**Kick-off: flow injection preconcentration unit**

Water laboratories with a flame atomic absorption spectrometer often cannot see trace metals at the levels they must report. We want to sell them a benchtop flow injection unit. It collects the metals from a water sample on a sorbent column, then washes them into the spectrometer's nebulizer with a little acid.

We are a small instrument firm and expect to build 40 a year. Aim for no more than 1,000 euros per unit in parts and bought-in work.

What it must do:

- Deliver sample and acid at 6 to 10 mL/min each, adjustable, against up to 1 bar. Only one stream flows at a time, and the other must stay shut. The acid passes through the column against the sample's direction.
- Live with dilute nitric acid. No metal may touch the liquid. Drips at the working side must not attack the housing or reach the electrics.
- Let the operator see air bubbles at the column.
- Let the operator change the column, and anything in the liquid path that wears, by hand without tools.
- Carry one 500 mL bottle (69 mm diameter, 195 mm tall, 0.55 kg full) and two 100 mL beakers (42 mm diameter, 95 mm tall, 0.15 kg each full).
- Take 1.6 mm capillary with the usual M6 flat-bottom fittings.
- Accept two start signals from the spectrometer, electrically isolated.
- Run from an outside 24 V adaptor and draw no more than 20 W.
- Survive a 50 N thumb push on any handle.

Bench space beside the spectrometer is tight: 420 mm wide, 220 mm deep and 270 mm high, with everything swung open, not counting capillaries and plugs. Users move the unit between instruments, so keep it under 4 kg with empty vessels.

The designer's answer:

**Two streams, and how to keep one shut**

The liquid decides the layout. Sample and acid take turns through one column, in opposite directions. Syringe pumps would hold pressure well, but at 10 mL/min a 10 mL syringe is empty in a minute and needs a valve to refill. One peristaltic pump with a motorised rotary valve would work, but an acid-proof valve would take a large share of the 1,000 euros.

So I use two peristaltic pumps with two tubes each. Pump 1 pushes sample into the lower end of the column with one tube and draws waste from the upper end with the other. Pump 2 does the same with acid, from top to bottom. A pump that stands still pinches both its tubes, so it is the valve. At 1 bar the liquid pushes on a 2.3 mm bore with 0.4 N, or 0.008 N m at the rotor, so no brake is needed. Each end of the column needs only a three-port junction.

**Squeezing the tubes evenly**

The tube is 2.3 x 4 mm. Each rotor measures 40 mm over twelve 6 mm PTFE rollers, 30 degrees apart. The track covers 66 degrees, so two or three rollers always pinch. The gap is 1.45 mm against 1.7 mm of doubled wall. The bore's full volume round the rotor is 0.51 mL; I expect about half after what the rollers displace. Then 24 to 40 rpm gives 6 to 10 mL/min.

A track screwed down by the user would be set differently every time. I put it on a swinging PVC shoe, pressed by a spring plunger in an over-centre latch. The spring gives 7.4 N/mm x 4 mm = 30 N, and a screw in the latch's tail raises that to 45 N. The plunger acts 74 mm above the shoe's pivot, so 30 N makes 2.2 N m. Three rollers with lever arms of 21, 37.5 and 44 mm share it, which is 22 N a roller or 11 N a tube. At 45 N it is 16 N. I estimate that this wall needs 8 to 12 N to seal 1 bar.

A steel strike plate on the shoe takes the plunger. Its sloping top lets the closing latch push the shoe onto the tubes. The shoes are milled from rigid PVC, which bears the acid. At 40 of each hand a year a mould would never pay.

**Torque in a shallow case**

I estimate 0.36 N m per rotor at the hardest setting. A 40 mm long NEMA 17 motor, run at 0.9 A, gives about 0.18 N m, which is too little directly. An in-line gearhead with its coupling needs about 95 mm behind the bearings and would bring the unit to some 225 mm deep, over the limit. I hang the motor 39.5 mm below the pump shaft and use a GT2 belt, 16 to 60 teeth. That gives 0.176 x 3.75 x 0.95 = 0.63 N m. The case is then 93 mm deep, and no two shafts need lining up. The motor plate slides 1.5 mm either way on its pillars to tension the belt.

At the hardest setting the rollers push the rotor sideways with about 88 N, 26.5 mm in front of the first bearing. With 11 mm between the two 698 bearings, the front one carries 88 x 37.5 / 11 = 300 N. The belt's pull of up to 60 N, at right angles, raises that to about 320 N, a third of its static rating. The 8 mm stainless shaft sees 88 x 26.5 / 50 = 47 MPa there. Both bearings sit in one bore of a turned aluminium housing, behind a lip seal.

**Acid in front, electrics behind**

The pumps stand 128 mm apart with the column upright between them. Column and junctions are clear, so bubbles show. The column is rigid PVC, which does not craze under the lasting load of its nuts. The junctions are acrylic, with 3 mm of wall beside their threads against the column's 2 mm. The column snaps into a spring clip, the lower junction into another, and the upper junction plugs onto a silicone sleeve.

A 3 mm acrylic shield covers the painted panel. Its upper end bends forward as a shelf for two swinging arms that guide capillaries toward the beakers. The beakers stand on an acrylic liner in front. If both spill, their 200 mL stand about 10 mm deep on its 232 x 89 mm, so it has a rim 12 mm high on its three open sides. A bead of hybrid sealant, which grips acrylic better than silicone does, joins it to the shield. The bottle would reach 400 mm on top of the case and would block the pumps on the tray, so it hangs beside the left wall in two loops of 4 mm rod. The keys sit on a sloping console at the right, away from the bottle. A clear membrane of soft PVC covers them and the power lamp. It is cemented to a 3 mm frame of rigid PVC, which keeps it 1 mm clear of the keys; silicone would take no glue.

The housing is laser-cut, bent and powder-coated aluminium, which needs no tooling. Its sheet pieces weigh about 1.2 kg; in steel of the same thickness they would add over 2 kg and break the mass limit.

The main board hangs on the rear cover, with its lower edge 155 mm above the bench. Two trimmers on it set the pumps' speeds through holes in the cover. Plugged leads run from it to the motors, the console and the sockets, with enough slack to draw the cover back 100 mm. The capillaries all stay outside the case.

**Building and servicing it**

The front panel is built as one unit on the bench: bearing housings, pillars and shield first, then rotors, covers, tubes, shoes and latches, then motors and belts. It slides into the case on four tie bars and is screwed from behind. The rear cover closes last, with six screws. Its larger holes clear the tie-bar screws, so it comes off without loosening the front. The liner is sealed to the shield once the case is shut, and its bead must be cut before the front can come out again.

To change a tube, the user opens the latch, swings the shoe away and unhooks the tube's ends from their slotted anchors. The fittings are finger tight.

**Check against the brief**

- Flow, 6 to 10 mL/min: to be tested, as the volume per turn is an estimate.
- 1 bar: the pressure alone puts about 0.15 MPa on the column's 2 mm wall at the ports. The nuts' lasting pull governs there and has to be worked out; if it can craze the acrylic junctions, they must become PVC too. The seal at the rollers is to be tested. The lowest setting is marginal: its 11 N a tube lies within the estimated 8 to 12 N, and play in the latch may cost a tenth of it.
- One stream shut, reversed acid flow: met by the layout, subject to that seal.
- No metal in the liquid: met, as it touches only plastics, rubber and glass.
- Drips: not met yet. The shield and liner catch them and the main board sits high, but the bearing housings' bare aluminium spigots and the bronze plungers and latch bushes lie open to nitric acid, which attacks both metals. They need an acid-proof cover or material. Without a rim a large spill would run off the tray, and through an open joint at the shield it would creep onto the case floor. The rim stands 2 mm above what both beakers can spill, and the bead closes the joint. The membrane closes the gaps round the keys and the power lamp, which would let drips in.
- Visible bubbles: met, through the clear column and junctions.
- Changes without tools: met for tubes and column. Taking off a rotor cover needs a hex key.
- Bottle and beakers: met. Two 42 mm beakers fit the liner's 232 x 89 mm. The bottle's lower loop sees at most 33 MPa, in its threads at the wall, against a yield of about 205 MPa.
- M6 fittings for 1.6 mm capillary: met, with flat-bottomed ports 9.5 mm deep.
- Two isolated start signals: provided for with two optocouplers on the main board; to be tested. Neither they nor the speed trimmers are in the model yet.
- 24 V, 20 W: two motors at up to 0.4 A make 19.2 W, and the logic adds up to 0.7 W. To be measured, as little is left; above 20 W, the standing motor's current must be cut.
- 50 N on a handle: not met on the plain feet, as the case would tip; the handle's strength is to be tested. The 5 mm rod sees 50 x 55 / 12.3 = 224 MPa where it leaves the latch block, which relies on hard-drawn rod, still to be specified. Pushed open against its stop, the latch loads its pivot, which has a 3 mm neck, with about 370 N; the neck's bending has to be worked out and may call for a thicker pivot.
- Size: met, at 370 x 196 x 237 mm with the latches open, within 420 x 220 x 270 mm.
- Mass under 4 kg: I budgeted 3.15 kg with empty vessels, but the pieces add up to about 3.6 kg. Within the limit on paper, to be weighed.
- 1,000 euros: not costed, which must be done before release. Doing without a valve, driving by belt and choosing processes that need no tooling serve it.

Two more weak spots remain. I estimate that a latch takes about 14 N to shut, while the feet on its side lift at about 15 N, so the other hand must steady the case. Before release, suction feet must replace the plain ones and keep the case down even at the brief's 50 N, which I have to test on a wet bench too; they need a smooth bench top and must be released before each move. Their size and fixing have to be worked out. And with no tubes fitted, a shut shoe rests on the rotor's rims, so the pump must not run empty. A stop that holds the shoe off them has still to be designed. The model still has the plain feet.

design.py (build123d, millimetres) builds the pieces and their assembly, and ends with product, the parts list, where each made piece names the folder of its shop programs. Its other words: bodies: what moves as one, the first standing still; joins: how the copies of a body hold; joints: a tree, each at 0 in the pose drawn; stops: copies that meet at the end of a range; couples: gears, screws, belts and cables; followers: pushed along until they touch; springs: their two ends; cables: drawn only; order: each copy with the way it comes from, and how far; show: about six seconds of the product at work; carries: the load of its use; yearly: how many are made in a year; spec: the ratings, loads, sizes and flows of such a product; drives: what moves each axis; tolerances: datums, sizes and fits that matter, by piece. Part 1 of 3:

FILE: design.py
"""Flow injection preconcentration unit: two two-channel peristaltic pumps and a sorbent column on a shallow case."""

from math import cos, pi, radians, sin, tan

from build123d import *

# x runs right from the centre line, y back from the painted front panel, z up from the bench.

# Case
CASE_W, CASE_D, CASE_TOP = 240, 93, 205
FOOT_D, FOOT_H, BASE_T, LINER_T, TRAY_D = 12, 5, 2, 4, 96
CASE_Z = FOOT_H + BASE_T
TRAY_Z = CASE_Z + LINER_T
SHEET, BEND_R, PANEL_T = 1.5, 1.5, 3
PANEL_GAP = 0.5  # room for the case's bends and powder coat round the panel
SHIELD_GAP = 1  # room for the liner's thickness under the shield
RIM_W, RIM_H, BEAD_T, BEAD_H = 4, 12, 2, 3  # both beakers' 200 mL stand 10 deep within the liner's rim
SHELL_D = CASE_D - SHEET
WALL_X = CASE_W / 2 - SHEET
FLANGE, RELIEF, FIX_X = 18, 1.5, 109  # inward flanges and their line of screws
REAR_FLANGE_Z = (14, 198)
FIX_YS, TIE_ZS, REAR_ZS = (20, 72), (20, 192), (36, 120, 176)
FEET = [(side * x, y) for x, y in ((102, -78), (113, 85)) for side in (-1, 1)]
ROD_D = 8  # tie bars, motor pillars and console spacers
TIE_L = SHELL_D - SHEET - PANEL_T
SHIELD_T, SHIELD_W, SHIELD_TOP, SHIELD_CORNER = 3, 238, 202.5, 4
SHELF_W, SHELF_D, SHELF_TOP, SHELF_BEND_R, SHELF_CORNER_R = 194, 20, 217, 3, 5
NAMEPLATE, NAMEPLATE_AT = (73, 17.5, 0.5), (-75.5, 33.5)

# Key console; s runs up its sloping face
CONSOLE_W, CONSOLE_Y, CONSOLE_Z, CONSOLE_TOP, CONSOLE_LEAN = 32, 2, 12, 145, 11
CONSOLE_SPACERS = [(50, 28), (74, 132)]
KEY_X, KEY_SS, KEY_W, KEY_H, KEY_PROUD, KEY_SWING = 140, (63, 30.5), 16, 21, 2, 3.5
KEY_BAR, KEY_WINDOW, KEY_WINDOW_Y = 4.5, (6, 2.5), 2
LAMP_S, LAMP_D = 121, 6
KEY_FRAME, KEY_FRAME_S, KEY_FRAME_T, MEMBRANE_T = (23, 118), 71, 3, 0.3
KEY_BOARD, KEY_BOARD_S, KEY_POST_H, KEY_POST_SS, KEY_SOCKET_S = (19, 112), 72, 8, (46.75, 108), 92
KEY_BOARD_DEPTH = SHEET + KEY_POST_H
GROMMET_AT, GROMMET_D, GROMMET_BORE = (68, 110), 22, 18  # the key lead's plug passes

# Electrics on the rear cover
BOARD_T, BOARD, BOARD_Z, BOARD_POSTS, BOARD_POST_H = 1.6, (160, 44), 177, (150, 34), 8
SOCKETS = {"J1": (-6, -16, 2), "J2": (-28, -16, 4), "J3": (28, -16, 4), "J4": (58, -16, 6), "J5": (9, -16, 4)}  # x, y, poles
TRIMMERS = [(-28, 15), (28, 15)]  # pump speeds, set through the rear cover
XH_PITCH, XH_W, XH_H, XH_PLUG_H = 2.5, 5.8, 7, 10  # JST XH
INLET_Z, JACK_X, FUSE_X, SWITCH_X, LINK_X = 58, -70, -42, -10, 40
VENT, VENT_PITCH, VENT_COUNT, VENT_Z = (3, 36), 8, 7, 130
TIE_HOLE_D, TRIMMER_HOLE_D = 9, 4

# Pumps; in a pump's own frame x points outboard and z out of the panel
SIDES = (-1, 1)
PUMP_X, PUMP_Z, LINE = 64, 130, 21  # LINE: the liquid path's plane, in front of the panel
PILLARS, PILLAR_L = [(-28, 38), (-28, -38), (44, -38)], 42
COVER_H, COVER_FRONT, COVER_WALL = 64, 42, 5.5
COVER_IN, COVER_IN_FLAT, COVER_OUT, COVER_SLOPE = 32.5, 11, 17, 19
CAVITY_D, HORN_X, TUBE_WAY = 42, 5, 17
COVER_POSTS, COVER_SEAT_D, COVER_SEAT_L = [(-4.5, 25.5), (-4.5, -25.5)], 5, 23
COVER_POST_D, COVER_POST_L, COVER_POST_FOOT, COVER_POST_NECK = 4.8, 23, (9, 1), (3.8, 3.15)
COVER_BACK = SHIELD_T + COVER_POST_FOOT[1]
ROTOR_D, ROLLERS, ROLLER_D, ROLLER_L, ROLLER_BORE = 40, 12, 6, 21.5, 3.1
WEB_T, DISC_T, HUB_D, HUB_L, HUB_BORE_L, HUB_SCREW_Z = 5, 3, 16, 22, 14.5, 9.5
SPIGOT_D, SPIGOT_L = 8, 3  # the disc's pilot in the hub
PIN_D, PIN_L, PIN_CHAMFER, PIN_SEAT, PIN_PRESS = 3, 28, 0.5, 4, 0.02
PIN_PILOT_D, PIN_VENT_D = 2.9, 1.5
PIN_R, PIN_PROUD = (ROTOR_D - ROLLER_D) / 2, PIN_L - PIN_SEAT - HUB_L
ROTOR_BACK = LINE - HUB_L / 2 - WEB_T
SHAFT_D, SHAFT_TAIL, SHAFT_NOSE, SHAFT_COLLAR_D, FLAT = 8, 39, 14, 10, 0.5
SHAFT_SEAT_D, JOURNAL_FIT = SHAFT_D - 0.03, (0, 0.007)  # rotor and pulley slide onto their seats; the bearings' journal runs from nominal to the top of k5
BEARING_D, BEARING_W, BEARING_GAP, BEARING_RINGS = 19, 6, 5, (11.5, 11.9)  # 698-2RS
BEARING_STACK = 2 * BEARING_W + BEARING_GAP
SEAL_D, SEAL_W = 16, 4  # radial lip seal 10 x 16 x 4
HOUSING_D, HOUSING_L, HOUSING_LIP, HOUSING_LIP_D = 24, 25, 1, 12
HOUSING_FLANGE_D, HOUSING_FLANGE_T, HOUSING_SCREW_R = 40, 5, 16.5
CIRCLIP_D, CIRCLIP_GROOVE = 20, 1.1  # DIN 472, 19 x 1
CLIP_D, CLIP_OUT_D, CLIP_T = 6, 12, 0.7  # DIN 6799, size 6
SPACER_D, SPACER_BORE, SHAFT_SPACER_L = 11, 8.2, 3  # the spacers on the shaft touch inner rings only
BEARING_DEPTH = HOUSING_LIP + SEAL_W + 0.5
BEARING_FACE = SHIELD_T - BEARING_DEPTH
SHAFT_COLLAR_L = ROTOR_BACK - BEARING_FACE

# Belt stage, GT2; each pair is the pump's and the motor's
BELT_PITCH, BELT_W, BELT_BACK, BELT_TOOTH, BELT_CORD = 2, 9, 0.6, 0.75, 0.254  # BELT_CORD: the pitch line above the pulley's tips
PULLEY_TEETH, PULLEY_WS, PULLEY_HUB_DS, PULLEY_HUB_L, PULLEY_RIM = (60, 16), (11, 10), (18, 13), 7, 1
BELT_Y, BELT_CENTRES, BELT_TAKE_UP = 36.5, 39.5, 1.5  # for a belt 160 long
PULLEY_RS = [teeth * BELT_PITCH / (2 * pi) - BELT_CORD for teeth in PULLEY_TEETH]
PULLEY_SCREW_ZS = [w / 2 + rim + PULLEY_HUB_L / 2 for w, rim in zip(PULLEY_WS, (0, PULLEY_RIM))]
MOTOR_W, MOTOR_L, MOTOR_HOLES, MOTOR_PILOT, MOTOR_SHAFT_D, MOTOR_SHAFT_L = 42.3, 40, 31, 22, 5, 24  # NEMA 17
MOTOR_PLATE_T, MOTOR_EAR_R, MOTOR_THREAD = 3, 7, 4.5
MOTOR_Y = PANEL_T + PILLAR_L + MOTOR_PLATE_T

# Pump tubes and their ends
TUBE_D, TUBE_BORE, TUBE_PITCH, WRAP, SQUEEZE = 4, 2.3, 12, 33, 0.85  # WRAP: half the track's arc
TRACK_R = ROTOR_D / 2 + SQUEEZE * (TUBE_D - TUBE_BORE)
TUBE_R = TRACK_R - TUBE_D / 2
ACROSS = Vector(cos(radians(WRAP)), sin(radians(WRAP)))  # square to the tube's upper leg
ALONG = Vector(-ACROSS.Y, ACROSS.X)
FACET = Vector(1, 1).normalized()  # up the cover's inner face
FACET_OUT = Vector(-FACET.Y, FACET.X)
FACET_R = Vector(-COVER_IN, COVER_IN_FLAT / 2).dot(FACET_OUT)
ANCHOR_T, ANCHOR_W, ANCHOR_FOOT, ANCHOR_RISE, ANCHOR_ANGLE, ANCHOR_TIP = 1, 28, (3.5, 15), 7.5, 75, 24
ANCHOR_SCREW, ANCHOR_SCREW_PITCH, ANCHOR_THROAT = 9, 16, 3.2
ANCHOR_KNEE = FACET_OUT * (FACET_R + ANCHOR_T / 2) + FACET * ANCHOR_FOOT[1] + Vector(ANCHOR_RISE, 0).rotate(Axis.Z, ANCHOR_ANGLE)
ANCHOR_SEAT = ANCHOR_KNEE.dot(ALONG) + ANCHOR_T / 2
COLLAR_D, COLLAR_L, UNION_D, UNION_L = 9, 6.5, 11, 13
BARB_D, BARB_L, BARB_NECK_D = 2.9, 6, 2.5
TUBE_LEG = ANCHOR_SEAT + COLLAR_L

# Shoe, about its pivot
SHOE_X, SHOE_Z, SHOE_W = 87, 92.5, 26
SHOE_IN, SHOE_OUT, SHOE_FOOT, SHOE_TOP, SHOE_CORNER_R, LEAD_OUT = 10.5, 10, 7.5, 67, 2.5, 25
SHOE_BACK = LINE - SHOE_W / 2
SHOE_SCREW_D, SHOE_SCREW_H, SHOE_OPEN = 9.5, 3, 19.6
GROOVE_W, GROOVE_DEPTH = 7, 0.8  # a pinched tube is 6.1 wide and 1.45 thick
POST_D, POST_FOOT_D, SHOE_FLOAT = 8, 12, 0.2
POST_L = LINE + SHOE_W / 2 - SHOE_SCREW_H
STRIKE_T, STRIKE_W, STRIKE_FACE, STRIKE_LIP = 1.5, 17, 9.5, 59.5
STRIKE_KNEE, STRIKE_RAMP, STRIKE_ANGLE = 82, 8.5, 22
STRIKE_SCREW_X = 3.6
STRIKE_LINE = LINE + (SHOE_W - STRIKE_W) / 2

# Latch, about its pivot on the plunger's axis
LATCH_X, LATCH_TILT, LATCH_OPEN = 112, 3, 90  # shut, it lies LATCH_TILT past dead centre
LATCH_H, LATCH_NOSE, LATCH_TAIL, LATCH_TAPER, LATCH_NOSE_H = 12, 31, 8.5, 23, 9
LATCH_FRONT, LATCH_BACK, LATCH_STEP = 5, 16, 21
LATCH_Z = SHOE_Z + SHOE_TOP + STRIKE_T + LATCH_TAPER * sin(radians(LATCH_TILT)) + LATCH_H / 2 * cos(radians(LATCH_TILT))
HANDLE_D, HANDLE_X, HANDLE_BACK = 5, 4.5, 7
DOG_D, DOG_L, DOG_SCREW_L = 2, 1.75, 8  # ISO 4028 M3
HANDLE_STEM, HANDLE_BEND, HANDLE_R, HANDLE_GRIP, HANDLE_END = 32, 25, 25, 27, 1.2
PLUNGER_D, PLUNGER_BORE, PLUNGER_GUIDE = 3.9, 5, 4
PLUNGER_BODY_D, PLUNGER_BODY_L, PLUNGER_STEM_D, PLUNGER_OUT, PLUNGER_IN = 4.8, 9.1, 2.8, 1.4, 3.5  # its travel outward takes up the head's play and the tubes' set
PLUNGER_TIP = (LATCH_X - SHOE_X + STRIKE_FACE - PLUNGER_D / 2) / cos(radians(LATCH_TILT)) + PLUNGER_D / 2
PLUNGER_NOSE_L = PLUNGER_TIP - LATCH_NOSE + PLUNGER_GUIDE + PLUNGER_OUT
ADJUSTER_L, ADJUSTER_TRAVEL = 6, 2  # flush it sets 30 N; at its thread's end 45 N, with 1.5 of the plunger's travel left
SPRING_D, SPRING_WIRE, SPRING_COILS, SPRING_FREE = 4.8, 0.9, 13, 23
SPRING_L = PLUNGER_TIP - PLUNGER_NOSE_L - PLUNGER_BODY_L + LATCH_TAIL - ADJUSTER_L
PIVOT_D, PIVOT_HEAD_D, PIVOT_HEAD_H, PIVOT_THREAD_L, PIVOT_RELIEF, PIVOT_SLOT = 5.95, 10, 3, 6, 1.5, (1.5, 1.5)
BUSH_D, BUSH_FLANGE_D, WAVE_GAP = 8, 12, 0.9  # with paint and tolerances the gap is 0.53 to 1.0, for a washer of 0.5 stock that stands 1.6 free
BUSH_FLANGE_T = LINE - LATCH_BACK
PIVOT_L = LINE - LATCH_BACK + PANEL_T + WAVE_GAP
STOP_D, STOP_PROUD, STOP_FOOT_D, STOP_FOOT_H, STOP_SHANK, STOP_THREAD = 4, 7.6, 9, 4.7, 7.5, 6
STOP_AT = Vector(8.4, -(LATCH_H + STOP_D) / 2).rotate(Axis.Z, LATCH_TILT - LATCH_OPEN) + Vector(LATCH_X, LATCH_Z)

# Liquid path; ports are M6 with a flat bottom, for 1.6 capillary
CAPILLARY_D, PASSAGE_D = 1.6, 1
PORT_THREAD, PORT_DEPTH, FERRULE_L, FRIT_T = 8, 9.5, 3, 1.5
NUT_D, NUT_HEAD, NUT_PROUD = 9.5, 7, 2
NUT_THREAD = PORT_DEPTH - FERRULE_L + NUT_PROUD
JUNCTION_D, JUNCTION_T, JUNCTION_RISE, STEM_D = 30, 12, 66.5, 10
STEM_BORE, STEM_BORE_L, SLEEVE_D, SLEEVE_L = 5.8, 9, 6, 7
COLUMN_D, COLUMN_L, BED_D = 10, 42, 3
BED_L = COLUMN_L - 2 * (PORT_DEPTH + FRIT_T)
CLIP_SHEET, CLIP_R, CLIP_BACK_W, CLIP_FINGER, CLIP_WEB, CLIP_SCREW_Z = 0.4, 1.6, 11.4, 12, 10, 14
CLIP_VEE, CLIP_VEE_L, CLIP_FLARE, CLIP_PINCH = 20, 3, 4, 0.25
HOOK_W, HOOK_DROP, HOOK_LIP, HOOK_FLARE, HOOK_PINCH = 10, 16, 9, 4, 0.2
HOOK_SCREW_PITCH, HOOK_END = 9, 4.5
STEM_BACK = SHIELD_T + CLIP_SHEET
STEM_L = LINE - JUNCTION_T / 2 - STEM_BACK

# Capillary guides
ARM_X, ARM_Y, ARM_TURNS = 80, -14, (44, 39)  # turned right from straight ahead
STUD_COLLAR_D, STUD_COLLAR_H, STUD_TAIL, ARM_NUT_H = 10, 2, 6.5, 2
STUD_L, STUD_FLAT, STUD_FLAT_L, STUD_RUN_OUT, ARM_WASHER_T = 9.5, 0.7, 8.5, 1.5, 1
ARM_L, ARM_W, ARM_T, ARM_EYE_D, ARM_FORK_W, ARM_FORK_L, ARM_SEAT = 50, 8, 1.5, 12, 11, 10, 44
ARM_SWINGS = ([-107, 229.5], [-312.5, 24])  # from one side of the latch handle round to the other
ARM_Z = SHELF_TOP + STUD_COLLAR_H
KNOB_D, KNOB_H, KNOB_DOME, KNOB_NECK_D, KNOB_NECK_H, KNOB_THREAD = 16, 15.5, 3, 11, 1.5, 9
KNURL_TEETH, KNURL_DEPTH = 40, 0.1

# Bottle holder and vessels
BOTTLE_AT, BOTTLE_D, BOTTLE_SHOULDER, BOTTLE_H, NECK_D, NECK_H = (-156.5, CASE_D / 2), 69, 174, 195, 28, 13
CAP_D, CAP_H = 32, 14
WIRE_D, HOOP_R, HOOP_Z, REST_R, REST_Z, WIRE_IN = 4, 37, 103, 25.5, 22, 6.2
WIRE_LEG = -BOTTLE_AT[0] - CASE_W / 2 + WIRE_IN
BOSS_D, BOSS_TIP_D, BOSS_L, BOSS_RIM = 10, 6, 9, 2
BOSS_THREAD = 5  # beyond it the boss sleeves the plain rod, where that bends most
WIRE_THREAD = WIRE_IN + BOSS_THREAD + 0.5
BOTTLE_Z = REST_Z + WIRE_D / 2
BEAKER_D, BEAKER_H, BEAKERS = 42, 95, [(10, -67.5), (61.5, -64.5)]

# ISO metric threads: pitch, tap drill, clearance hole
PITCH = {3: 0.5, 4: 0.7, 5: 0.8, 6: 1}
TAP_DRILL = {3: 2.5, 4: 3.3, 5: 4.2, 6: 5}
CLEAR = {3: 3.4, 4: 4.5, 5: 5.5}
CLINCH_HOLE = 4.2  # self-clinching nuts and standoffs, M3
SUNK_D = {3: 6.8, 4: 8.4}  # countersinks for ISO 10642 M3 and ISO 2009 M4
SLOTTED_SUNK_D = {3: 5.6, 4: 8.4}
EDGE = 0.3

UP = (Align.CENTER, Align.CENTER, Align.MIN)
DOWN = (Align.CENTER, Align.CENTER, Align.MAX)
CUT = Mode.SUBTRACT


# ---------------------------------------------------------------- features


def strip(middle, thickness, radius):
    """The section of a bent sheet, from the corners of its middle line."""
    with BuildSketch() as section:
        with BuildLine():
            FilletPolyline(*middle, radius=radius + thickness / 2)
        trace(line_width=thickness)
    return section.sketch


def half_section(*corners):
    """A turned outline, as radius and height."""
    with BuildSketch(Plane.XZ) as section:
        Polygon(*corners, align=None)
    return section.sketch


def rims(body, *circles):
    """The round edges about z, each given as diameter and height."""
    rounds = body.edges().filter_by(GeomType.CIRCLE)
    return [e for e in rounds for d, z in circles if abs(2 * e.radius - d) < 1e-4 and (e.arc_center - Vector(0, 0, z)).length < 1e-4]


def drilled_depth(size, depth):
    return depth + 2 * PITCH[size]


def tapped(size, depth):
    """Blind tapped holes, down from the current places."""
    Cylinder(size / 2, depth, align=DOWN, mode=CUT)
    Cylinder(TAP_DRILL[size] / 2, drilled_depth(size, depth), align=DOWN, mode=CUT)


def port(depth=PORT_DEPTH):
    """Flat-bottomed M6 ports, down from the current places."""
    Cylinder(6 / 2, PORT_THREAD, align=DOWN, mode=CUT)
    Cylinder(TAP_DRILL[6] / 2, depth, align=DOWN, mode=CUT)


def on_panel(points):
    """Where points of a pump's frame lie on the panel, for both pumps."""
    return [(side * (PUMP_X + x), PUMP_Z + y) for side in SIDES for x, y in points]


def both(x, y):
    return [(side * x, y) for side in SIDES]


HOUSING_SCREWS = [(HOUSING_SCREW_R * cos(radians(a)), HOUSING_SCREW_R * sin(radians(a))) for a in (0, 120, 240)]
JUNCTIONS = [(0, PUMP_Z + JUNCTION_RISE), (0, PUMP_Z - JUNCTION_RISE)]
HOOK_Z = PUMP_Z - JUNCTION_RISE - HOOK_DROP
CLIP_SCREWS = [(0, PUMP_Z + CLIP_SCREW_Z), (0, PUMP_Z - CLIP_SCREW_Z), JUNCTIONS[1], (0, PUMP_Z - JUNCTION_RISE + HOOK_SCREW_PITCH)]
CENTRE_NUTS = CLIP_SCREWS + JUNCTIONS[:1]
TIES = [at for z in TIE_ZS for at in both(FIX_X, z)]
REAR_SCREWS = [at for z in REAR_ZS for at in both(FIX_X, z)]
VENTS = [*both(PUMP_X, VENT_Z), (0, REAR_ZS[0] - 6)]
TRIMMER_HOLES = [(x, BOARD_Z + y) for x, y in TRIMMERS]
BASE_SCREWS = [at for y in FIX_YS for at in both(FIX_X, y)]
BOARD_SCREWS = [(x * BOARD_POSTS[0] / 2, y * BOARD_POSTS[1] / 2) for x in SIDES for y in SIDES]
MOTOR_SCREWS = [(x * MOTOR_HOLES / 2, y * MOTOR_HOLES / 2) for x in SIDES for y in SIDES]
WIRE_ENDS = [(BOTTLE_AT[1] + side * r, z) for r, z in ((HOOP_R, HOOP_Z), (REST_R, REST_Z)) for side in SIDES]
PINS = [(PIN_R * cos(radians(a)), PIN_R * sin(radians(a))) for a in (360 * (k + 0.5) / ROLLERS for k in range(ROLLERS))]
LEAN = Vector(0, sin(radians(CONSOLE_LEAN)), cos(radians(CONSOLE_LEAN)))
KEY_FACE = Plane(origin=(KEY_X, CONSOLE_Y, CONSOLE_Z), x_dir=(1, 0, 0), z_dir=(0, -LEAN.Z, LEAN.Y))


# ---------------------------------------------------------------- case


def make_front_panel():
    bottom, top = CASE_Z + SHEET + PANEL_GAP, CASE_TOP - SHEET - PANEL_GAP
    with BuildPart() as panel:
        with BuildSketch():
            with Locations((0, (bottom + top) / 2)):
                RectangleRounded(2 * (WALL_X - PANEL_GAP), top - bottom, 2)
            for d, places in (
                (HOUSING_D + 0.2, both(PUMP_X, PUMP_Z)),
                (CLINCH_HOLE, CENTRE_NUTS),
                (CLEAR[3], on_panel(COVER_POSTS)),
                (CLEAR[5], both(SHOE_X, SHOE_Z)),
                (BUSH_D, both(LATCH_X, LATCH_Z)),
                (4.1, both(STOP_AT.X, STOP_AT.Y)),
                (4, TIES),  # flush studs M4
            ):
                with Locations(*places):
                    Circle(d / 2, mode=CUT)
        extrude(amount=-PANEL_T)
        for size, places in ((3, HOUSING_SCREWS), (4, PILLARS)):
            with Locations(*on_panel(places)):
                CounterSinkHole(CLEAR[size] / 2, SUNK_D[size] / 2, counter_sink_angle=90)
    return panel.part


def wall_features(side):
    """A side wall's rear flange between two reliefs, and the holes in its flanges."""
    low, high = REAR_FLANGE_Z
    x, y, bend = side * (WALL_X + SHEET / 2), SHELL_D - SHEET / 2, BEND_R + SHEET
    with Locations((x, SHELL_D, (low + high) / 2)):
        Box(2 * SHEET, 2 * (bend + 1), high - low + 2 * RELIEF, mode=CUT)
    flange = strip([(x, SHELL_D - 2 * bend), (x, y), (side * (CASE_W / 2 - FLANGE), y)], SHEET, BEND_R)
    extrude(Plane.XY.offset(low) * flange, amount=high - low, dir=(0, 0, 1))
    for d, heights in ((CLEAR[4], TIE_ZS), (CLINCH_HOLE, REAR_ZS)):
        with Locations(*[(side * FIX_X, y, z) for z in heights]):
            Cylinder(d / 2, 2 * SHEET, rotation=(90, 0, 0), mode=CUT)
    with Locations(*[(side * FIX_X, y, CASE_Z) for y in FIX_YS]):
        Cylinder(CLINCH_HOLE / 2, SHEET, align=UP, mode=CUT)


def make_shell():
    """Left wall and top. The right wall is a piece of its own, as the brake's ram doesn't fit in so deep a U"""
    x, low, high = -WALL_X - SHEET / 2, CASE_Z + SHEET / 2, CASE_TOP - SHEET / 2
    section = strip([(FLANGE - CASE_W / 2, low), (x, low), (x, high), (CASE_W / 2, high)], SHEET, BEND_R)
    with BuildPart() as shell:
        extrude(Plane.XZ * section, amount=SHELL_D, dir=(0, 1, 0))
        wall_features(-1)
        with Locations(*[(x, y, z) for y, z in WIRE_ENDS]):
            Cylinder(CLEAR[4] / 2, 2 * SHEET, rotation=(0, 90, 0), mode=CUT)
        with Locations(*[(FIX_X, y, high) for y in FIX_YS]):
            Cylinder(3 / 2, 2 * SHEET, mode=CUT)  # flush studs M3
    return shell.part


def make_side_wall():
    x, low, high, edge = WALL_X + SHEET / 2, CASE_Z + SHEET / 2, CASE_TOP - 1.5 * SHEET, CASE_W / 2 - FLANGE
    section = strip([(edge, low), (x, low), (x, high), (edge, high)], SHEET, BEND_R)
    drop = BEND_R + SHEET + 1
    with BuildPart() as wall:
        extrude(Plane.XZ * section, amount=SHELL_D, dir=(0, 1, 0))
        wall_features(1)
        with Locations((CASE_W / 2, 0, CASE_TOP - SHEET)):  # the top flange starts behind the front panel
            Box(FLANGE, PANEL_T + RELIEF, drop, align=(Align.MAX, Align.MIN, Align.MAX), mode=CUT)
            Box(SHEET, PANEL_T, drop, align=(Align.MAX, Align.MIN, Align.MAX))
        with Locations(*[(FIX_X, y, high) for y in FIX_YS]):
            Cylinder(CLEAR[3] / 2, 2 * SHEET, mode=CUT)
        for d, places in ((CLEAR[4], CONSOLE_SPACERS), (GROMMET_D, [GROMMET_AT])):
            with Locations(*[(x, y, z) for y, z in places]):
                Cylinder(d / 2, 2 * SHEET, rotation=(0, 90, 0), mode=CUT)
    return wall.part


def make_base():
    with BuildPart() as base:
        with BuildSketch():
            with Locations((0, (CASE_D - TRAY_D) / 2)):
                RectangleRounded(CASE_W, CASE_D + TRAY_D, 1)
            with Locations(*BASE_SCREWS):
                Circle(CLEAR[3] / 2, mode=CUT)
        extrude(amount=BASE_T)
    return base.part


def make_tray_liner():
    with BuildPart() as liner:
        with BuildSketch():
            RectangleRounded(CASE_W, TRAY_D, 1)
        extrude(amount=LINER_T)
    return liner.part


def make_liner_rim():
    """Cemented onto the liner's three open sides; y = 0 is its front."""
    depth, align = TRAY_D - SHIELD_T - BEAD_T, (Align.CENTER, Align.MIN)
    with BuildPart() as rim:
        with BuildSketch():
            RectangleRounded(CASE_W, depth, 1, align=align)
            with Locations((0, RIM_W)):
                RectangleRounded(CASE_W - 2 * RIM_W, depth, 2, align=align, mode=CUT)
        extrude(amount=RIM_H)
    return rim.part


def make_liner_bead():
    """It runs along the shield's foot and up both ends of the rim."""
    align = (Align.CENTER, Align.MIN)
    with BuildPart() as bead:
        with BuildSketch():
            Rectangle(SHIELD_W, RIM_H, align=align)
            with Locations((0, BEAD_H)):
                Rectangle(CASE_W - 2 * RIM_W, RIM_H, align=align, mode=CUT)
        extrude(amount=BEAD_T)
    return bead.part


def make_rear_cover():
    """It closes the case and the console"""
    left, right, far = -CASE_W / 2, CASE_W / 2, CASE_W / 2 + CONSOLE_W
    with BuildPart() as cover:
        with BuildSketch() as blank:
            Polygon((left, CASE_Z), (right, CASE_Z), (right, CONSOLE_Z), (far, CONSOLE_Z), (far, CONSOLE_TOP), (right, CONSOLE_TOP), (right, CASE_TOP), (left, CASE_TOP), align=None)
            fillet(blank.vertices(), 2)
            for d, places in (
                (CLEAR[3], REAR_SCREWS),
                (TIE_HOLE_D, TIES),
                (CLINCH_HOLE, [(x, BOARD_Z + y) for x, y in BOARD_SCREWS]),
                (TRIMMER_HOLE_D, TRIMMER_HOLES),
                (8.2, [(JACK_X, INLET_Z)]),
                (12.2, [(FUSE_X, INLET_Z), (LINK_X, INLET_Z)]),
            ):
                with Locations(*places):
                    Circle(d / 2, mode=CUT)
            with Locations((SWITCH_X, INLET_Z)):
                Rectangle(19.2, 12.9, mode=CUT)
            with Locations(*VENTS), GridLocations(VENT_PITCH, 0, VENT_COUNT, 1):
                SlotOverall(VENT[1], VENT[0], rotation=90, mode=CUT)
        extrude(amount=SHEET)
    return cover.part


def console_corners(inset):
    """The console's outline as y and z, so far inside its skin."""
    low, high = CONSOLE_Z + inset, CONSOLE_TOP - inset
    face = [(CONSOLE_Y + inset / LEAN.Z + (z - CONSOLE_Z) * tan(radians(CONSOLE_LEAN)), z) for z in (low, high)]
    return [(SHELL_D, low), *face, (SHELL_D, high)]


def make_console_wrap():
    section = strip(console_corners(SHEET / 2), SHEET, BEND_R)
    with BuildPart() as wrap:
        extrude(Plane.YZ.offset(CASE_W / 2) * section, amount=CONSOLE_W, dir=(1, 0, 0))
        with BuildSketch(KEY_FACE):
            with Locations(*[(0, s) for s in KEY_SS]):
                Rectangle(KEY_W + 0.8, KEY_H + 0.8)
            with Locations((0, LAMP_S)):
                Circle(LAMP_D / 2 + 0.2)
        extrude(amount=-SHEET, mode=CUT)
    return wrap.part


def make_key_frame():
    """It holds the membrane clear of the keys, with one window for both keys and one for the lamp."""
    with BuildPart() as frame:
        with BuildSketch():
            RectangleRounded(*KEY_FRAME, 2)
            with Locations((0, sum(KEY_SS) / 2 - KEY_FRAME_S)):
                RectangleRounded(KEY_W + 2, KEY_SS[0] - KEY_SS[1] + KEY_H + 4, 1, mode=CUT)
            with Locations((0, LAMP_S - KEY_FRAME_S)):
                Circle(LAMP_D / 2 + 1, mode=CUT)
        extrude(amount=KEY_FRAME_T)
    return frame.part


def make_key_membrane():
    with BuildPart() as membrane:
        with BuildSketch():
            RectangleRounded(*KEY_FRAME, 2)
        extrude(amount=MEMBRANE_T)
    return membrane.part


def make_console_side():
    with BuildPart() as plate:
        with BuildSketch() as blank:
            Polygon(*console_corners(SHEET)[::-1], align=None)
            fillet(blank.vertices().sort_by(Axis.X)[:2], BEND_R)
            with Locations(*CONSOLE_SPACERS):
                Circle(4 / 2, mode=CUT)  # flush studs M4
        extrude(amount=SHEET)
    return plate.part


ROD_THREAD = 10


def spacer_rod(length):
    """A round spacer, tapped M4 at both ends"""
    with BuildPart() as rod:
        Cylinder(ROD_D / 2, length, align=UP)
        chamfer(rod.edges().filter_by(GeomType.CIRCLE), EDGE)
        with Locations(Pos(0, 0, length), Rot(180, 0, 0)):
            tapped(4, ROD_THREAD)
    return rod.part


def make_tie_bar():
    return spacer_rod(TIE_L)


def make_pillar():
    return spacer_rod(PILLAR_L)


def make_console_spacer():
    return spacer_rod(CONSOLE_W - SHEET)


def make_face_shield():
    """It keeps acid off the paint, clamped flat under the covers' posts and the clips; its upper end is bent forward as a shelf for the guide arms."""
    bottom, mid, shelf = TRAY_Z + SHIELD_GAP, SHIELD_T / 2, SHELF_TOP - SHIELD_T / 2
    neck, w, tab = SHIELD_TOP + SHELF_CORNER_R, SHIELD_W / 2, SHELF_W / 2
    right = [(w, bottom), (w, SHIELD_TOP - SHIELD_CORNER), (w - SHIELD_CORNER, SHIELD_TOP), (tab, SHIELD_TOP), (tab, neck + 1)]
    bend = strip([(-mid, neck), (-mid, shelf), (-SHELF_D, shelf)], SHIELD_T, SHELF_BEND_R)
    with BuildPart() as shield:
        with BuildSketch(Plane.XZ) as blank:
            Polygon(*right, *[(-x, z) for x, z in right[::-1]], align=None)
            fillet([v for v in blank.vertices() if abs(abs(v.X) - tab) + abs(v.Y - SHIELD_TOP) < 1e-6], SHELF_CORNER_R)
            for d, places in (
                (HOUSING_D + 0.6, both(PUMP_X, PUMP_Z)),
                (CLEAR[3] + 0.2, on_panel(COVER_POSTS) + CENTRE_NUTS),
                (POST_FOOT_D + 0.6, both(SHOE_X, SHOE_Z)),
                (SUNK_D[4] + 0.6, on_panel(PILLARS)),
                (STOP_FOOT_D + 0.8, both(STOP_AT.X, STOP_AT.Y)),
            ):
                with Locations(*places):
                    Circle(d / 2, mode=CUT)
            with Locations(*both(w, LATCH_Z)):  # notches behind the latches
                SlotCenterToCenter(2 * (w - LATCH_X), BUSH_FLANGE_D + 0.8, mode=CUT)
            with Locations(*both((LATCH_X + STOP_AT.X) / 2, (LATCH_Z + STOP_AT.Y) / 2)):
                Circle(STOP_FOOT_D / 2, mode=CUT)
        extrude(amount=SHIELD_T)
        extrude(Plane.YZ * bend, amount=tab, both=True)
        fillet(shield.edges().filter_by(Axis.Z).group_by(Axis.Y)[0], SHELF_CORNER_R)
        with Locations(*[(x, y, shelf) for x, y in both(ARM_X, ARM_Y)]):
            Cylinder(4.2 / 2, 2 * SHIELD_T, mode=CUT)
    return shield.part


def make_nameplate():
    with BuildPart() as plate:
        with BuildSketch():
            RectangleRounded(*NAMEPLATE[:2], 0.5)
        extrude(amount=NAMEPLATE[2])
    return plate.part


# ---------------------------------------------------------------- pump drive


def make_motor_plate():
    """The motor hangs below the pump's axis; the plate slides on its three slots to tension the belt."""
    half = MOTOR_HOLES / 2
    with BuildPart() as plate:
        with BuildSketch():
            Polygon(*PILLARS[:2], (-half, -BELT_CENTRES - half), (half, -BELT_CENTRES - half), PILLARS[2], align=None)
            offset(amount=MOTOR_EAR_R)
            with Locations(*PILLARS):
                SlotCenterToCenter(2 * BELT_TAKE_UP, CLEAR[4], rotation=90, mode=CUT)
            with Locations((0, -BELT_CENTRES)):
                Circle(MOTOR_PILOT / 2 + 0.1, mode=CUT)
                with Locations(*MOTOR_SCREWS):
                    Circle(CLEAR[3] / 2, mode=CUT)
        extrude(amount=MOTOR_PLATE_T / 2, both=True)
    return plate.part


def make_bearing_housing():
    """Its spigot passes the panel and the shield. The seal lies behind its lip; both bearings lie in one H7 bore, between a shoulder and a circlip."""
    flange = -SHIELD_T - PANEL_T
    with BuildPart() as housing:
        Cylinder(HOUSING_D / 2, HOUSING_L, align=DOWN)
        with Locations((0, 0, flange)):
            Cylinder(HOUSING_FLANGE_D / 2, HOUSING_FLANGE_T, align=DOWN)
        Hole(HOUSING_LIP_D / 2)
        with Locations((0, 0, -HOUSING_LIP)):
            Cylinder(SEAL_D / 2, HOUSING_L, align=DOWN, mode=CUT)
        with Locations((0, 0, -BEARING_DEPTH)):
            Cylinder(BEARING_D / 2, HOUSING_L, align=DOWN, mode=CUT)
        with Locations((0, 0, -BEARING_DEPTH - BEARING_STACK)):
            Cylinder(CIRCLIP_D / 2, CIRCLIP_GROOVE, align=DOWN, mode=CUT)
        chamfer(rims(housing, (HOUSING_D, 0), (HOUSING_D, -HOUSING_L), (BEARING_D, -HOUSING_L), (SEAL_D, -BEARING_DEPTH), (HOUSING_FLANGE_D, flange), (HOUSING_FLANGE_D, flange - HOUSING_FLANGE_T)), 0.5)
        with Locations(*[(x, y, flange) for x, y in HOUSING_SCREWS]):
            Cylinder(3 / 2, HOUSING_FLANGE_T, align=DOWN, mode=CUT)
    return housing.part


def ring(outer, bore, length, edge=0):
    with BuildPart() as part:
        Cylinder(outer / 2, length, align=UP)
        Hole(bore / 2)
        if edge:
            chamfer(rims(part, (outer, 0), (outer, length)), edge)
    return part.part


def make_bearing_spacer():
    return ring(BEARING_D - 0.1, SEAL_D, BEARING_GAP, EDGE)


def make_inner_spacer():
    """The rear bearing is pressed up to it. It is as long as the spacer between the outer rings, so the balls carry no press force."""
    return ring(SPACER_D, SPACER_BORE, BEARING_GAP, 0.2)


def make_shaft_spacer():
    return ring(SPACER_D, SPACER_BORE, SHAFT_SPACER_L, 0.2)


SHAFT_GROOVE_Z = -BEARING_STACK - SHAFT_SPACER_L
SHAFT_FLAT_L = 7
SHAFT_FLATS = (SHAFT_COLLAR_L + HUB_SCREW_Z, PULLEY_SCREW_ZS[0] - BELT_Y - BEARING_FACE)


def make_pump_shaft():
    """z = 0 is the collar's face on the front bearing. The seal runs on the collar, and the rotor stops on it."""
    tip = SHAFT_COLLAR_L + SHAFT_NOSE
    with BuildPart() as shaft:
        Cylinder(SHAFT_SEAT_D / 2, SHAFT_TAIL, align=DOWN)
        Cylinder(SHAFT_D / 2, -SHAFT_GROOVE_Z, align=DOWN)
        Cylinder(SHAFT_SEAT_D / 2, tip, align=UP)
        Cylinder(SHAFT_COLLAR_D / 2, SHAFT_COLLAR_L, align=UP)
        chamfer(rims(shaft, (SHAFT_SEAT_D, -SHAFT_TAIL), (SHAFT_SEAT_D, tip), (SHAFT_COLLAR_D, SHAFT_COLLAR_L)), EDGE)
        chamfer(rims(shaft, (SHAFT_COLLAR_D, 0)), 0.5)
        revolve(half_section((CLIP_D / 2, SHAFT_GROOVE_Z), (CLIP_D / 2, SHAFT_GROOVE_Z - 0.8), (SHAFT_D, SHAFT_GROOVE_Z - 0.8), (SHAFT_D, SHAFT_GROOVE_Z)), mode=CUT)
        with Locations(*[(SHAFT_D / 2, 0, z) for z in SHAFT_FLATS]):
            Box(2 * FLAT, SHAFT_D, SHAFT_FLAT_L, mode=CUT)
    return shaft.part


ROTOR_THREAD, SPIGOT_SEAT, PIN_LEAD_IN = 7.5, SPIGOT_L + 0.5, 0.5
PIN_REAMED = PIN_SEAT - PIN_CHAMFER


def make_rotor_body():
    """The pins are pressed down onto the flat floors of their seats. A key reaches the hub's screw between two rollers."""
    top, seat = WEB_T + HUB_L, PIN_D - PIN_PRESS
    with BuildPart() as body:
        Cylinder(ROTOR_D / 2, WEB_T, align=UP)
        Cylinder(HUB_D / 2, top, align=UP)
        Cylinder(SHAFT_D / 2, HUB_BORE_L, align=UP, mode=CUT)
        Cylinder((SHAFT_D - 0.2) / 2, HUB_BORE_L + 0.5, align=UP, mode=CUT)
        with Locations((0, 0, top)):
            Cylinder(SPIGOT_D / 2, SPIGOT_L, align=DOWN, mode=CUT)
            Cylinder((SPIGOT_D - 0.2) / 2, SPIGOT_SEAT, align=DOWN, mode=CUT)
            Cylinder(3 / 2, SPIGOT_SEAT + ROTOR_THREAD, align=DOWN, mode=CUT)
            Hole(TAP_DRILL[3] / 2)
        chamfer(rims(body, (ROTOR_D, 0), (ROTOR_D, WEB_T), (HUB_D, top), (SHAFT_D, 0), (SPIGOT_D, top)), EDGE)
        with Locations(*[(x, y, WEB_T) for x, y in PINS]):
            CounterBoreHole(PIN_VENT_D / 2, PIN_PILOT_D / 2, PIN_SEAT)
            CounterSinkHole(seat / 2, PIN_D / 2 + EDGE, PIN_REAMED, 90)
        with Locations(Pos(0, 0, HUB_SCREW_Z) * Rot(0, 90, 0)):
            Cylinder(4 / 2, HUB_D, align=UP, mode=CUT)
    return body.part


def make_rotor_disc():
    """Its spigot finds the hub before its blind seats slip over the pins."""
    with BuildPart() as disc:
        Cylinder(ROTOR_D / 2, DISC_T, align=UP)
        Cylinder((SPIGOT_D - 0.1) / 2, SPIGOT_L, align=DOWN)
        chamfer(rims(disc, (ROTOR_D, 0), (ROTOR_D, DISC_T), (SPIGOT_D - 0.1, -SPIGOT_L)), EDGE)
        with Locations((0, 0, DISC_T)):
            CounterSinkHole(CLEAR[3] / 2, SUNK_D[3] / 2, counter_sink_angle=90)
        with Locations(*[Pos(x, y) * Rot(180, 0, 0) for x, y in PINS]):
            Hole(PIN_PILOT_D / 2, PIN_PROUD + PIN_CHAMFER)
            CounterSinkHole((PIN_D + 0.03) / 2, PIN_D / 2 + PIN_LEAD_IN, PIN_PROUD, 90)
    return disc.part


def make_roller():
    """It runs straight on its pin, and neither swells nor minds acid."""
    with BuildPart() as roller:
        Cylinder(ROLLER_D / 2, ROLLER_L, align=UP)
        Hole(ROLLER_BORE / 2)
        chamfer(roller.edges().filter_by(GeomType.CIRCLE), EDGE)
    return roller.part


# ---------------------------------------------------------------- pump head


def cover_outline(slope):
    """The cover's upper half, with its outer face so far from the rotor's axis."""
    top = COVER_H / 2
    return [(-COVER_IN, COVER_IN_FLAT / 2), (top - COVER_IN - COVER_IN_FLAT / 2, top), ((slope - top * ACROSS.Y) / ACROSS.X, top), (COVER_OUT, (slope - COVER_OUT * ACROSS.X) / ACROSS.Y)]


def whole(half):
    return half[::-1] + [(x, -y) for x, y in half]


def cover_wall():
    """The wall round the rotor, open toward the shoe."""
    with BuildSketch() as wall:
        Polygon(*whole(cover_outline(TUBE_WAY)[:3] + [(HORN_X, (TUBE_WAY - HORN_X * ACROSS.X) / ACROSS.Y)]), align=None)
        Circle(CAVITY_D / 2, mode=CUT)
    return wall.sketch


COVER_DEPTH, COVER_EDGE = COVER_FRONT - COVER_BACK, 0.8
LOCK_WALL = TUBE_WAY - Vector(COVER_POSTS[0]).dot(ACROSS)
LOCK_MOUTH = Vector(*COVER_POSTS[0], LINE - COVER_BACK) + ACROSS * LOCK_WALL  # between the two tubes
ANCHOR_SCREWS = [FACET_OUT * FACET_R + FACET * ANCHOR_SCREW + Vector(0, 0, side * ANCHOR_SCREW_PITCH / 2) for side in SIDES]


def make_rotor_cover():
    """It slides off its two posts once the upper set screw is eased, with the shoe open. Turned half round, it serves the other pump."""
    with BuildPart() as cover:
        extrude(cover_wall(), amount=COVER_DEPTH - COVER_WALL, dir=(0, 0, 1))
        with BuildSketch(Plane.XY.offset(COVER_DEPTH)):
            Polygon(*whole(cover_outline(COVER_SLOPE)), align=None)
        extrude(amount=-COVER_WALL)
        chamfer(cover.edges().group_by(Axis.Z)[-1], COVER_EDGE)
        with Locations(*[Pos(x, y) * Rot(180, 0, 0) for x, y in COVER_POSTS]):
            CounterSinkHole(COVER_SEAT_D / 2, COVER_SEAT_D / 2 + EDGE, COVER_SEAT_L, 90)
        for end in SIDES:
            with Locations(*[Plane((p.X, end * p.Y, p.Z + LINE - COVER_BACK), z_dir=(FACET_OUT.X, end * FACET_OUT.Y, 0)) for p in ANCHOR_SCREWS]):
                Cylinder(3 / 2, 12, align=DOWN, mode=CUT)
            with Locations(Plane((LOCK_MOUTH.X, end * LOCK_MOUTH.Y, LOCK_MOUTH.Z), z_dir=(ACROSS.X, end * ACROSS.Y, 0))):
                Cylinder(3 / 2, LOCK_WALL, align=DOWN, mode=CUT)
    return cover.part


COVER_POST_THREAD = 7.5


def make_cover_post():
    """Its foot clamps the shield, and its neck takes the cover's set screw"""
    (foot_d, foot_h), (neck_d, neck_w) = COVER_POST_FOOT, COVER_POST_NECK
    low = LINE - SHIELD_T - neck_w / 2
    with BuildPart() as post:
        Cylinder(foot_d / 2, foot_h, align=UP)
        Cylinder(COVER_POST_D / 2, COVER_POST_L, align=UP)
        chamfer(rims(post, (COVER_POST_D, COVER_POST_L)), 0.5)
        chamfer(rims(post, (foot_d, 0)), 0.2)
        revolve(half_section((neck_d / 2, low), (foot_d / 2, low), (foot_d / 2, low + neck_w), (neck_d / 2, low + neck_w)), mode=CUT)
        with Locations(Rot(180, 0, 0)):
            tapped(3, COVER_POST_THREAD)
    return post.part


def make_tube_anchor():
    """Its two keyhole slots take the tubes, whose collars pull against it."""
    foot = [FACET_OUT * (FACET_R + ANCHOR_T / 2) + FACET * u for u in ANCHOR_FOOT]
    tip = ALONG * (ANCHOR_SEAT - ANCHOR_T / 2) + ACROSS * ANCHOR_TIP
    with BuildPart() as anchor:
        extrude(strip([*foot, ANCHOR_KNEE, tip], ANCHOR_T, ANCHOR_T), amount=ANCHOR_W / 2, both=True)
        with Locations(*[Plane(p, z_dir=FACET_OUT) for p in ANCHOR_SCREWS]):
            Cylinder(CLEAR[3] / 2, 2 * ANCHOR_T, align=UP, mode=CUT)
        reach = ANCHOR_TIP - TUBE_R
        with BuildSketch(Plane(ALONG * ANCHOR_SEAT + ACROSS * TUBE_R, x_dir=ACROSS, z_dir=ALONG)):
            with GridLocations(0, TUBE_PITCH, 1, 2):
                Circle(TUBE_D / 2 + 0.1)
                Polygon((0, -ANCHOR_THROAT / 2), (reach - 1, -ANCHOR_THROAT / 2), (reach + 1, -ANCHOR_THROAT / 2 - 1.5), (reach + 1, ANCHOR_THROAT / 2 + 1.5), (reach - 1, ANCHOR_THROAT / 2), (0, ANCHOR_THROAT / 2), align=None)
        extrude(amount=-ANCHOR_T, mode=CUT)
    return anchor.part


def make_tube_collar():
    return ring(COLLAR_D, TUBE_D - 0.1, COLLAR_L, 0.5)


def make_tube_union():
    """A barb for the pump tube, and a port for the capillary; z = 0 is the shoulder between them."""
    with BuildPart() as union:
        Cylinder(UNION_D / 2, UNION_L, align=UP)
        chamfer(union.edges().filter_by(GeomType.CIRCLE), 0.5)
        revolve(half_section((0, 0), (0, -BARB_L), (TUBE_BORE / 2 - 0.1, -BARB_L), (BARB_D / 2, -BARB_L + 2.5), (BARB_D / 2, -BARB_L + 3), (BARB_NECK_D / 2, -BARB_L + 3), (BARB_NECK_D / 2, 0)))
        Hole(PASSAGE_D / 2)
        with Locations((0, 0, UNION_L)):
            port()
    return union.part


SHOE_ROTOR = Vector(PUMP_X - SHOE_X, PUMP_Z - SHOE_Z)
SHOE_THREAD = 7.5
RIB_R = TRACK_R - GROOVE_DEPTH
GROOVE_ZS = [(SHOE_W + side * TUBE_PITCH - GROOVE_W) / 2 for side in SIDES]


def shoe_outline(radius):
    """The track is struck from the rotor's axis, and eases outward at both ends."""
    ends = [SHOE_ROTOR + Vector(ACROSS.X, end * ACROSS.Y) * radius for end in SIDES]
    run = (ends[0].X + SHOE_IN) / tan(radians(LEAD_OUT))
    with BuildSketch() as outline:
        with BuildLine():
            Polyline(ends[0], (-SHOE_IN, ends[0].Y - run), (-SHOE_IN, -SHOE_FOOT), (SHOE_OUT, -SHOE_FOOT), (SHOE_OUT, SHOE_TOP), (-SHOE_IN, SHOE_TOP), (-SHOE_IN, ends[1].Y + run), ends[1])
            ThreePointArc(ends[1], SHOE_ROTOR + Vector(radius, 0), ends[0])
        make_face()
        fillet(outline.vertices().group_by(Axis.Y)[0], SHOE_CORNER_R)
        fillet(outline.vertices().group_by(Axis.Y)[-1], STRIKE_T)
    return outline.sketch


def make_right_shoe():
    """Each tube lies in a groove of the track; the ribs beside it clear the rollers."""
    outline = shoe_outline(RIB_R)
    groove = outline - shoe_outline(TRACK_R)
    with BuildPart() as shoe:
        extrude(outline, amount=SHOE_W, dir=(0, 0, 1))
        for z in GROOVE_ZS:
            extrude(Plane.XY.offset(z) * groove, amount=GROOVE_W, dir=(0, 0, 1), mode=CUT)
        with Locations((0, 0, SHOE_W)):
            CounterBoreHole(POST_D / 2, SHOE_SCREW_D / 2 + 0.25, SHOE_SCREW_H + SHOE_FLOAT)
        with Locations(*[Pos(x, y, STRIKE_LINE - SHOE_BACK) * Rot(-90, 0, 0) for x, y in both(STRIKE_SCREW_X, SHOE_TOP)]):
            tapped(3, SHOE_THREAD)
    return shoe.part


def make_left_shoe():
    with BuildPart() as shoe:
        mirror(make_right_shoe(), about=Plane.YZ)
    return shoe.part


POST_THREAD = 9.5


def make_shoe_post():
    """Its foot stands on the panel, through the shield"""
    journal, foot = POST_D - 0.08, SHOE_BACK - SHOE_FLOAT
    with BuildPart() as post:
        Cylinder(POST_FOOT_D / 2, foot, align=UP)
        Cylinder(journal / 2, POST_L, align=UP)
        chamfer(rims(post, (POST_FOOT_D, 0), (POST_FOOT_D, foot), (journal, POST_L)), EDGE)
        with Locations(Pos(0, 0, POST_L), Rot(180, 0, 0)):
            tapped(5, POST_THREAD)
    return post.part


def make_strike_plate():
    """It caps the shoe. The closing latch swings the shoe onto the tubes; the plunger then rides down the ramp and presses the upright."""
    half = STRIKE_T / 2
    knee = Vector(-STRIKE_FACE - half, STRIKE_KNEE)
    middle = [(SHOE_OUT + half, STRIKE_LIP), (SHOE_OUT + half, SHOE_TOP + half), (knee.X, SHOE_TOP + half), knee, knee + Vector(0, STRIKE_RAMP).rotate(Axis.Z, STRIKE_ANGLE)]
    with BuildPart() as strike:
        extrude(strip(middle, STRIKE_T, STRIKE_T), amount=STRIKE_W / 2, both=True)
        with Locations(*[Pos(x, y) * Rot(-90, 0, 0) for x, y in both(STRIKE_SCREW_X, SHOE_TOP + STRIKE_T)]):
            CounterSinkHole(3.6 / 2, SLOTTED_SUNK_D[3] / 2, 2 * STRIKE_T, 90)
    return strike.part


def latch_outline(nose):
    """The block from its tail to so far in front of the pivot."""
    half = [(LATCH_TAIL, LATCH_H / 2)] + ([(-LATCH_TAPER, LATCH_H / 2), (-nose, LATCH_NOSE_H / 2)] if nose > LATCH_TAPER else [(-nose, LATCH_H / 2)])
    with BuildSketch() as outline:
        Polygon(*half, *[(x, -y) for x, y in half[::-1]], align=None)
    return outline.sketch


LATCH_THREAD, ADJUSTER_THREAD = 7.1, ADJUSTER_L + ADJUSTER_TRAVEL

def make_latch_block():
    """Turned half round, it serves the other pump."""
    with BuildPart() as block:
        extrude(latch_outline(LATCH_NOSE), amount=LATCH_FRONT, both=True)
        extrude(latch_outline(LATCH_STEP), amount=LATCH_BACK, dir=(0, 0, -1))
        chamfer(block.edges().group_by(Axis.Z)[-1], EDGE)
        with Locations(Pos(LATCH_TAIL, 0) * Rot(0, 90, 0)):
            Cylinder(6 / 2, ADJUSTER_THREAD, align=DOWN, mode=CUT)
            Cylinder(PLUNGER_BORE / 2, LATCH_TAIL + LATCH_NOSE - PLUNGER_GUIDE, align=DOWN, mode=CUT)
            Hole((PLUNGER_D + 0.1) / 2)
        with Locations(Pos(0, 0, -LATCH_BACK) * Rot(180, 0, 0)):
            tapped(4, LATCH_THREAD)
        with Locations(Pos(HANDLE_X, 0, -HANDLE_BACK) * Rot(90, 0, 0)):
            Hole((HANDLE_D + 0.03) / 2)
        with Locations((HANDLE_X, 0, -HANDLE_BACK)):
            Cylinder(3 / 2, LATCH_BACK, align=DOWN, mode=CUT)
    return block.part


def make_latch_handle():
    """A dog-point screw in its cross hole locks it in the block."""
    with BuildPart() as handle:
        with BuildLine(Plane.YZ):
            stem = Line((0, 0), (0, HANDLE_STEM))
            bend = CenterArc((-HANDLE_R, HANDLE_STEM), HANDLE_R, 0, HANDLE_BEND)
            PolarLine(bend @ 1, HANDLE_GRIP, 90 + HANDLE_BEND)
        with BuildSketch():
            Circle(HANDLE_D / 2)
        sweep()
        chamfer(handle.faces().filter_by(GeomType.PLANE).edges(), HANDLE_END)
        with Locations((0, 0, LATCH_H / 2)):
            Cylinder((DOG_D + 0.1) / 2, 2 * HANDLE_D, rotation=(90, 0, 0), mode=CUT)
    return handle.part


def make_latch_pivot():
    """A slotted shoulder screw; z = 0 is its shoulder on the latch block"""
    top = PIVOT_L + PIVOT_HEAD_H
    with BuildPart() as pivot:
        Cylinder(4 / 2, PIVOT_THREAD_L, align=DOWN)
        Cylinder(PIVOT_D / 2, PIVOT_L, align=UP)
        with Locations((0, 0, PIVOT_L)):
            Cylinder(PIVOT_HEAD_D / 2, PIVOT_HEAD_H, align=UP)
        chamfer(rims(pivot, (4, -PIVOT_THREAD_L)), 0.5)
        chamfer(rims(pivot, (PIVOT_D, 0), (PIVOT_HEAD_D, top)), EDGE)
        revolve(half_section((1.5, 0), (1.5, -PIVOT_RELIEF), (2.5, -PIVOT_RELIEF), (2.5, 0)), mode=CUT)
        with Locations((0, 0, top)):
            Box(PIVOT_HEAD_D + 1, *PIVOT_SLOT, align=DOWN, mode=CUT)
    return pivot.part


def make_latch_bush():
    """Its collar stands on the panel, so the shield's thickness doesn't set the wave washer's gap"""
    sleeve, length = BUSH_D + 0.03, PANEL_T - 0.1
    with BuildPart() as bush:
        Cylinder(BUSH_FLANGE_D / 2, BUSH_FLANGE_T, align=UP)
        Cylinder(sleeve / 2, length, align=DOWN)
        Hole(6 / 2)
        chamfer(rims(bush, (sleeve, -length), (6, -length), (BUSH_FLANGE_D, BUSH_FLANGE_T)), EDGE)
    return bush.part


def make_latch_stop():
    """A stud with a broad foot on the panel; the open latch's tail lies against its tip"""
    with BuildPart() as stop:
        Cylinder(STOP_D / 2, STOP_PROUD, align=UP)
        Cylinder(STOP_FOOT_D / 2, STOP_FOOT_H, align=UP)
        Cylinder(4 / 2, STOP_SHANK, align=DOWN)
        chamfer(rims(stop, (STOP_D, STOP_PROUD), (STOP_FOOT_D, STOP_FOOT_H)), EDGE)
        chamfer(rims(stop, (4, -STOP_SHANK)), 0.5)
    return stop.part


PLUNGER_L = PLUNGER_NOSE_L + PLUNGER_BODY_L + SPRING_L - PLUNGER_IN


def make_plunger():
    """Greased bronze, as it slides on stainless. z = 0 is the tip of its ball nose; the stem guides the spring and stops on the adjusting screw."""
    with BuildPart() as plunger:
        with Locations((0, 0, -PLUNGER_D / 2)):
            Sphere(PLUNGER_D / 2)
            Cylinder(PLUNGER_D / 2, PLUNGER_NOSE_L, align=DOWN)
        with Locations((0, 0, -PLUNGER_NOSE_L)):
            Cylinder(PLUNGER_BODY_D / 2, PLUNGER_BODY_L, align=DOWN)
            Cylinder(PLUNGER_STEM_D / 2, PLUNGER_L - PLUNGER_NOSE_L, align=DOWN)
        chamfer(rims(plunger, (PLUNGER_STEM_D, -PLUNGER_L)), EDGE)
    return plunger.part


def make_plunger_spring():
    return ring(SPRING_D, SPRING_D - 2 * SPRING_WIRE, SPRING_L)


# ---------------------------------------------------------------- liquid path

PORT_ANGLES = (30, 150, 270)
PORTS = [Rot(0, 0, a) * Pos(JUNCTION_D / 2, 0, STEM_L + JUNCTION_T / 2) * Rot(0, 90, 0) for a in PORT_ANGLES]


def make_junction():
    """Its hollow stem plugs onto a rubber sleeve above, and onto the clip's screw head below: both come off by hand, with the column between them."""
    top = STEM_L + JUNCTION_T
    with BuildPart() as junction:
        Cylinder(STEM_D / 2, STEM_L, align=UP)
        with Locations((0, 0, STEM_L)):
            Cylinder(JUNCTION_D / 2, JUNCTION_T, align=UP)
        chamfer(rims(junction, (JUNCTION_D, STEM_L), (JUNCTION_D, top), (STEM_D, 0)), 0.5)
        with Locations(Rot(180, 0, 0)):
            CounterSinkHole(STEM_BORE / 2, STEM_BORE / 2 + 0.5, STEM_BORE_L, 90)
        with Locations(*PORTS):
            port()
            Cylinder(PASSAGE_D / 2, JUNCTION_D / 2 + 0.3, align=DOWN, mode=CUT)
    return junction.part


def make_column():
    """Clear rigid PVC, which doesn't craze under the nuts' lasting load."""
    with BuildPart() as column:
        Cylinder(COLUMN_D / 2, COLUMN_L)
        chamfer(column.edges().filter_by(GeomType.CIRCLE), EDGE)
        Hole(BED_D / 2)
        with Locations(Pos(0, 0, COLUMN_L / 2), Rot(180, 0, 0) * Pos(0, 0, COLUMN_L / 2)):
            port(PORT_DEPTH + FRIT_T)
    return column.part


def make_column_clip():
    """Four spring fingers, each with a vee that is drawn a little into the column; y points away from the shield."""
    half, seat = CLIP_SHEET / 2, LINE - SHIELD_T
    apex = (COLUMN_D / 2 - CLIP_PINCH + half) / cos(radians(CLIP_VEE))
    waist = apex - CLIP_VEE_L * tan(radians(CLIP_VEE))
    right = [(CLIP_BACK_W / 2, half), (waist, seat - CLIP_VEE_L), (apex, seat), (waist, seat + CLIP_VEE_L), (waist + CLIP_FLARE, seat + CLIP_VEE_L + CLIP_FLARE)]
    with BuildPart() as clip:
        extrude(strip([(-x, y) for x, y in right[::-1]] + right, CLIP_SHEET, CLIP_R), amount=COLUMN_L / 2, both=True)
        with Locations((0, CLIP_WEB, 0)):
            Box(3 * COLUMN_D, seat, COLUMN_L - 2 * CLIP_FINGER, align=(Align.CENTER, Align.MIN, Align.CENTER), mode=CUT)
        with Locations((0, 0, CLIP_SCREW_Z), (0, 0, -CLIP_SCREW_Z)):
            Cylinder(CLEAR[3] / 2, 4 * CLIP_SHEET, rotation=(90, 0, 0), mode=CUT)
    return clip.part


def make_junction_clip():
    """Its sprung lip holds the lower junction on a screw head; a driver reaches both screws over it. x points away from the shield, y up."""
    half = CLIP_SHEET / 2
    front = CLIP_SHEET + STEM_L + JUNCTION_T - HOOK_PINCH + half
    knee, top = Vector(front, HOOK_LIP), HOOK_DROP + HOOK_SCREW_PITCH
    with BuildPart() as clip:
        extrude(strip([(half, top + HOOK_END), (half, -half), (front, -half), knee, knee + Vector(0, HOOK_FLARE).rotate(Axis.Z, -35)], CLIP_SHEET, CLIP_R), amount=HOOK_W / 2, both=True)
        fillet(clip.edges().filter_by(lambda e: abs(e.length - CLIP_SHEET) < 1e-6), 3)
        with Locations((0, HOOK_DROP, 0), (0, top, 0)):
            Cylinder(CLEAR[3] / 2, 4 * CLIP_SHEET, rotation=(0, 90, 0), mode=CUT)
    return clip.part


def make_guide_arm():
    """A capillary snaps into the seat at the root of its fork."""
    half = [(0, ARM_W / 2), (ARM_L - ARM_FORK_L, ARM_W / 2), (ARM_L, ARM_FORK_W / 2), (ARM_L, ARM_FORK_W / 2 - 2), (ARM_SEAT + 1.5, 0.7), (ARM_SEAT, 0.7)]
    with BuildPart() as arm:
        with BuildSketch() as blank:
            Polygon(*whole(half), align=None)
            fillet(blank.vertices().group_by(Axis.X)[-1], 0.8)
            Circle(ARM_EYE_D / 2)
            Circle(4.2 / 2, mode=CUT)
            with Locations((ARM_SEAT, 0)):
                Circle(CAPILLARY_D / 2 + 0.1, mode=CUT)
        extrude(amount=ARM_T)
    return arm.part
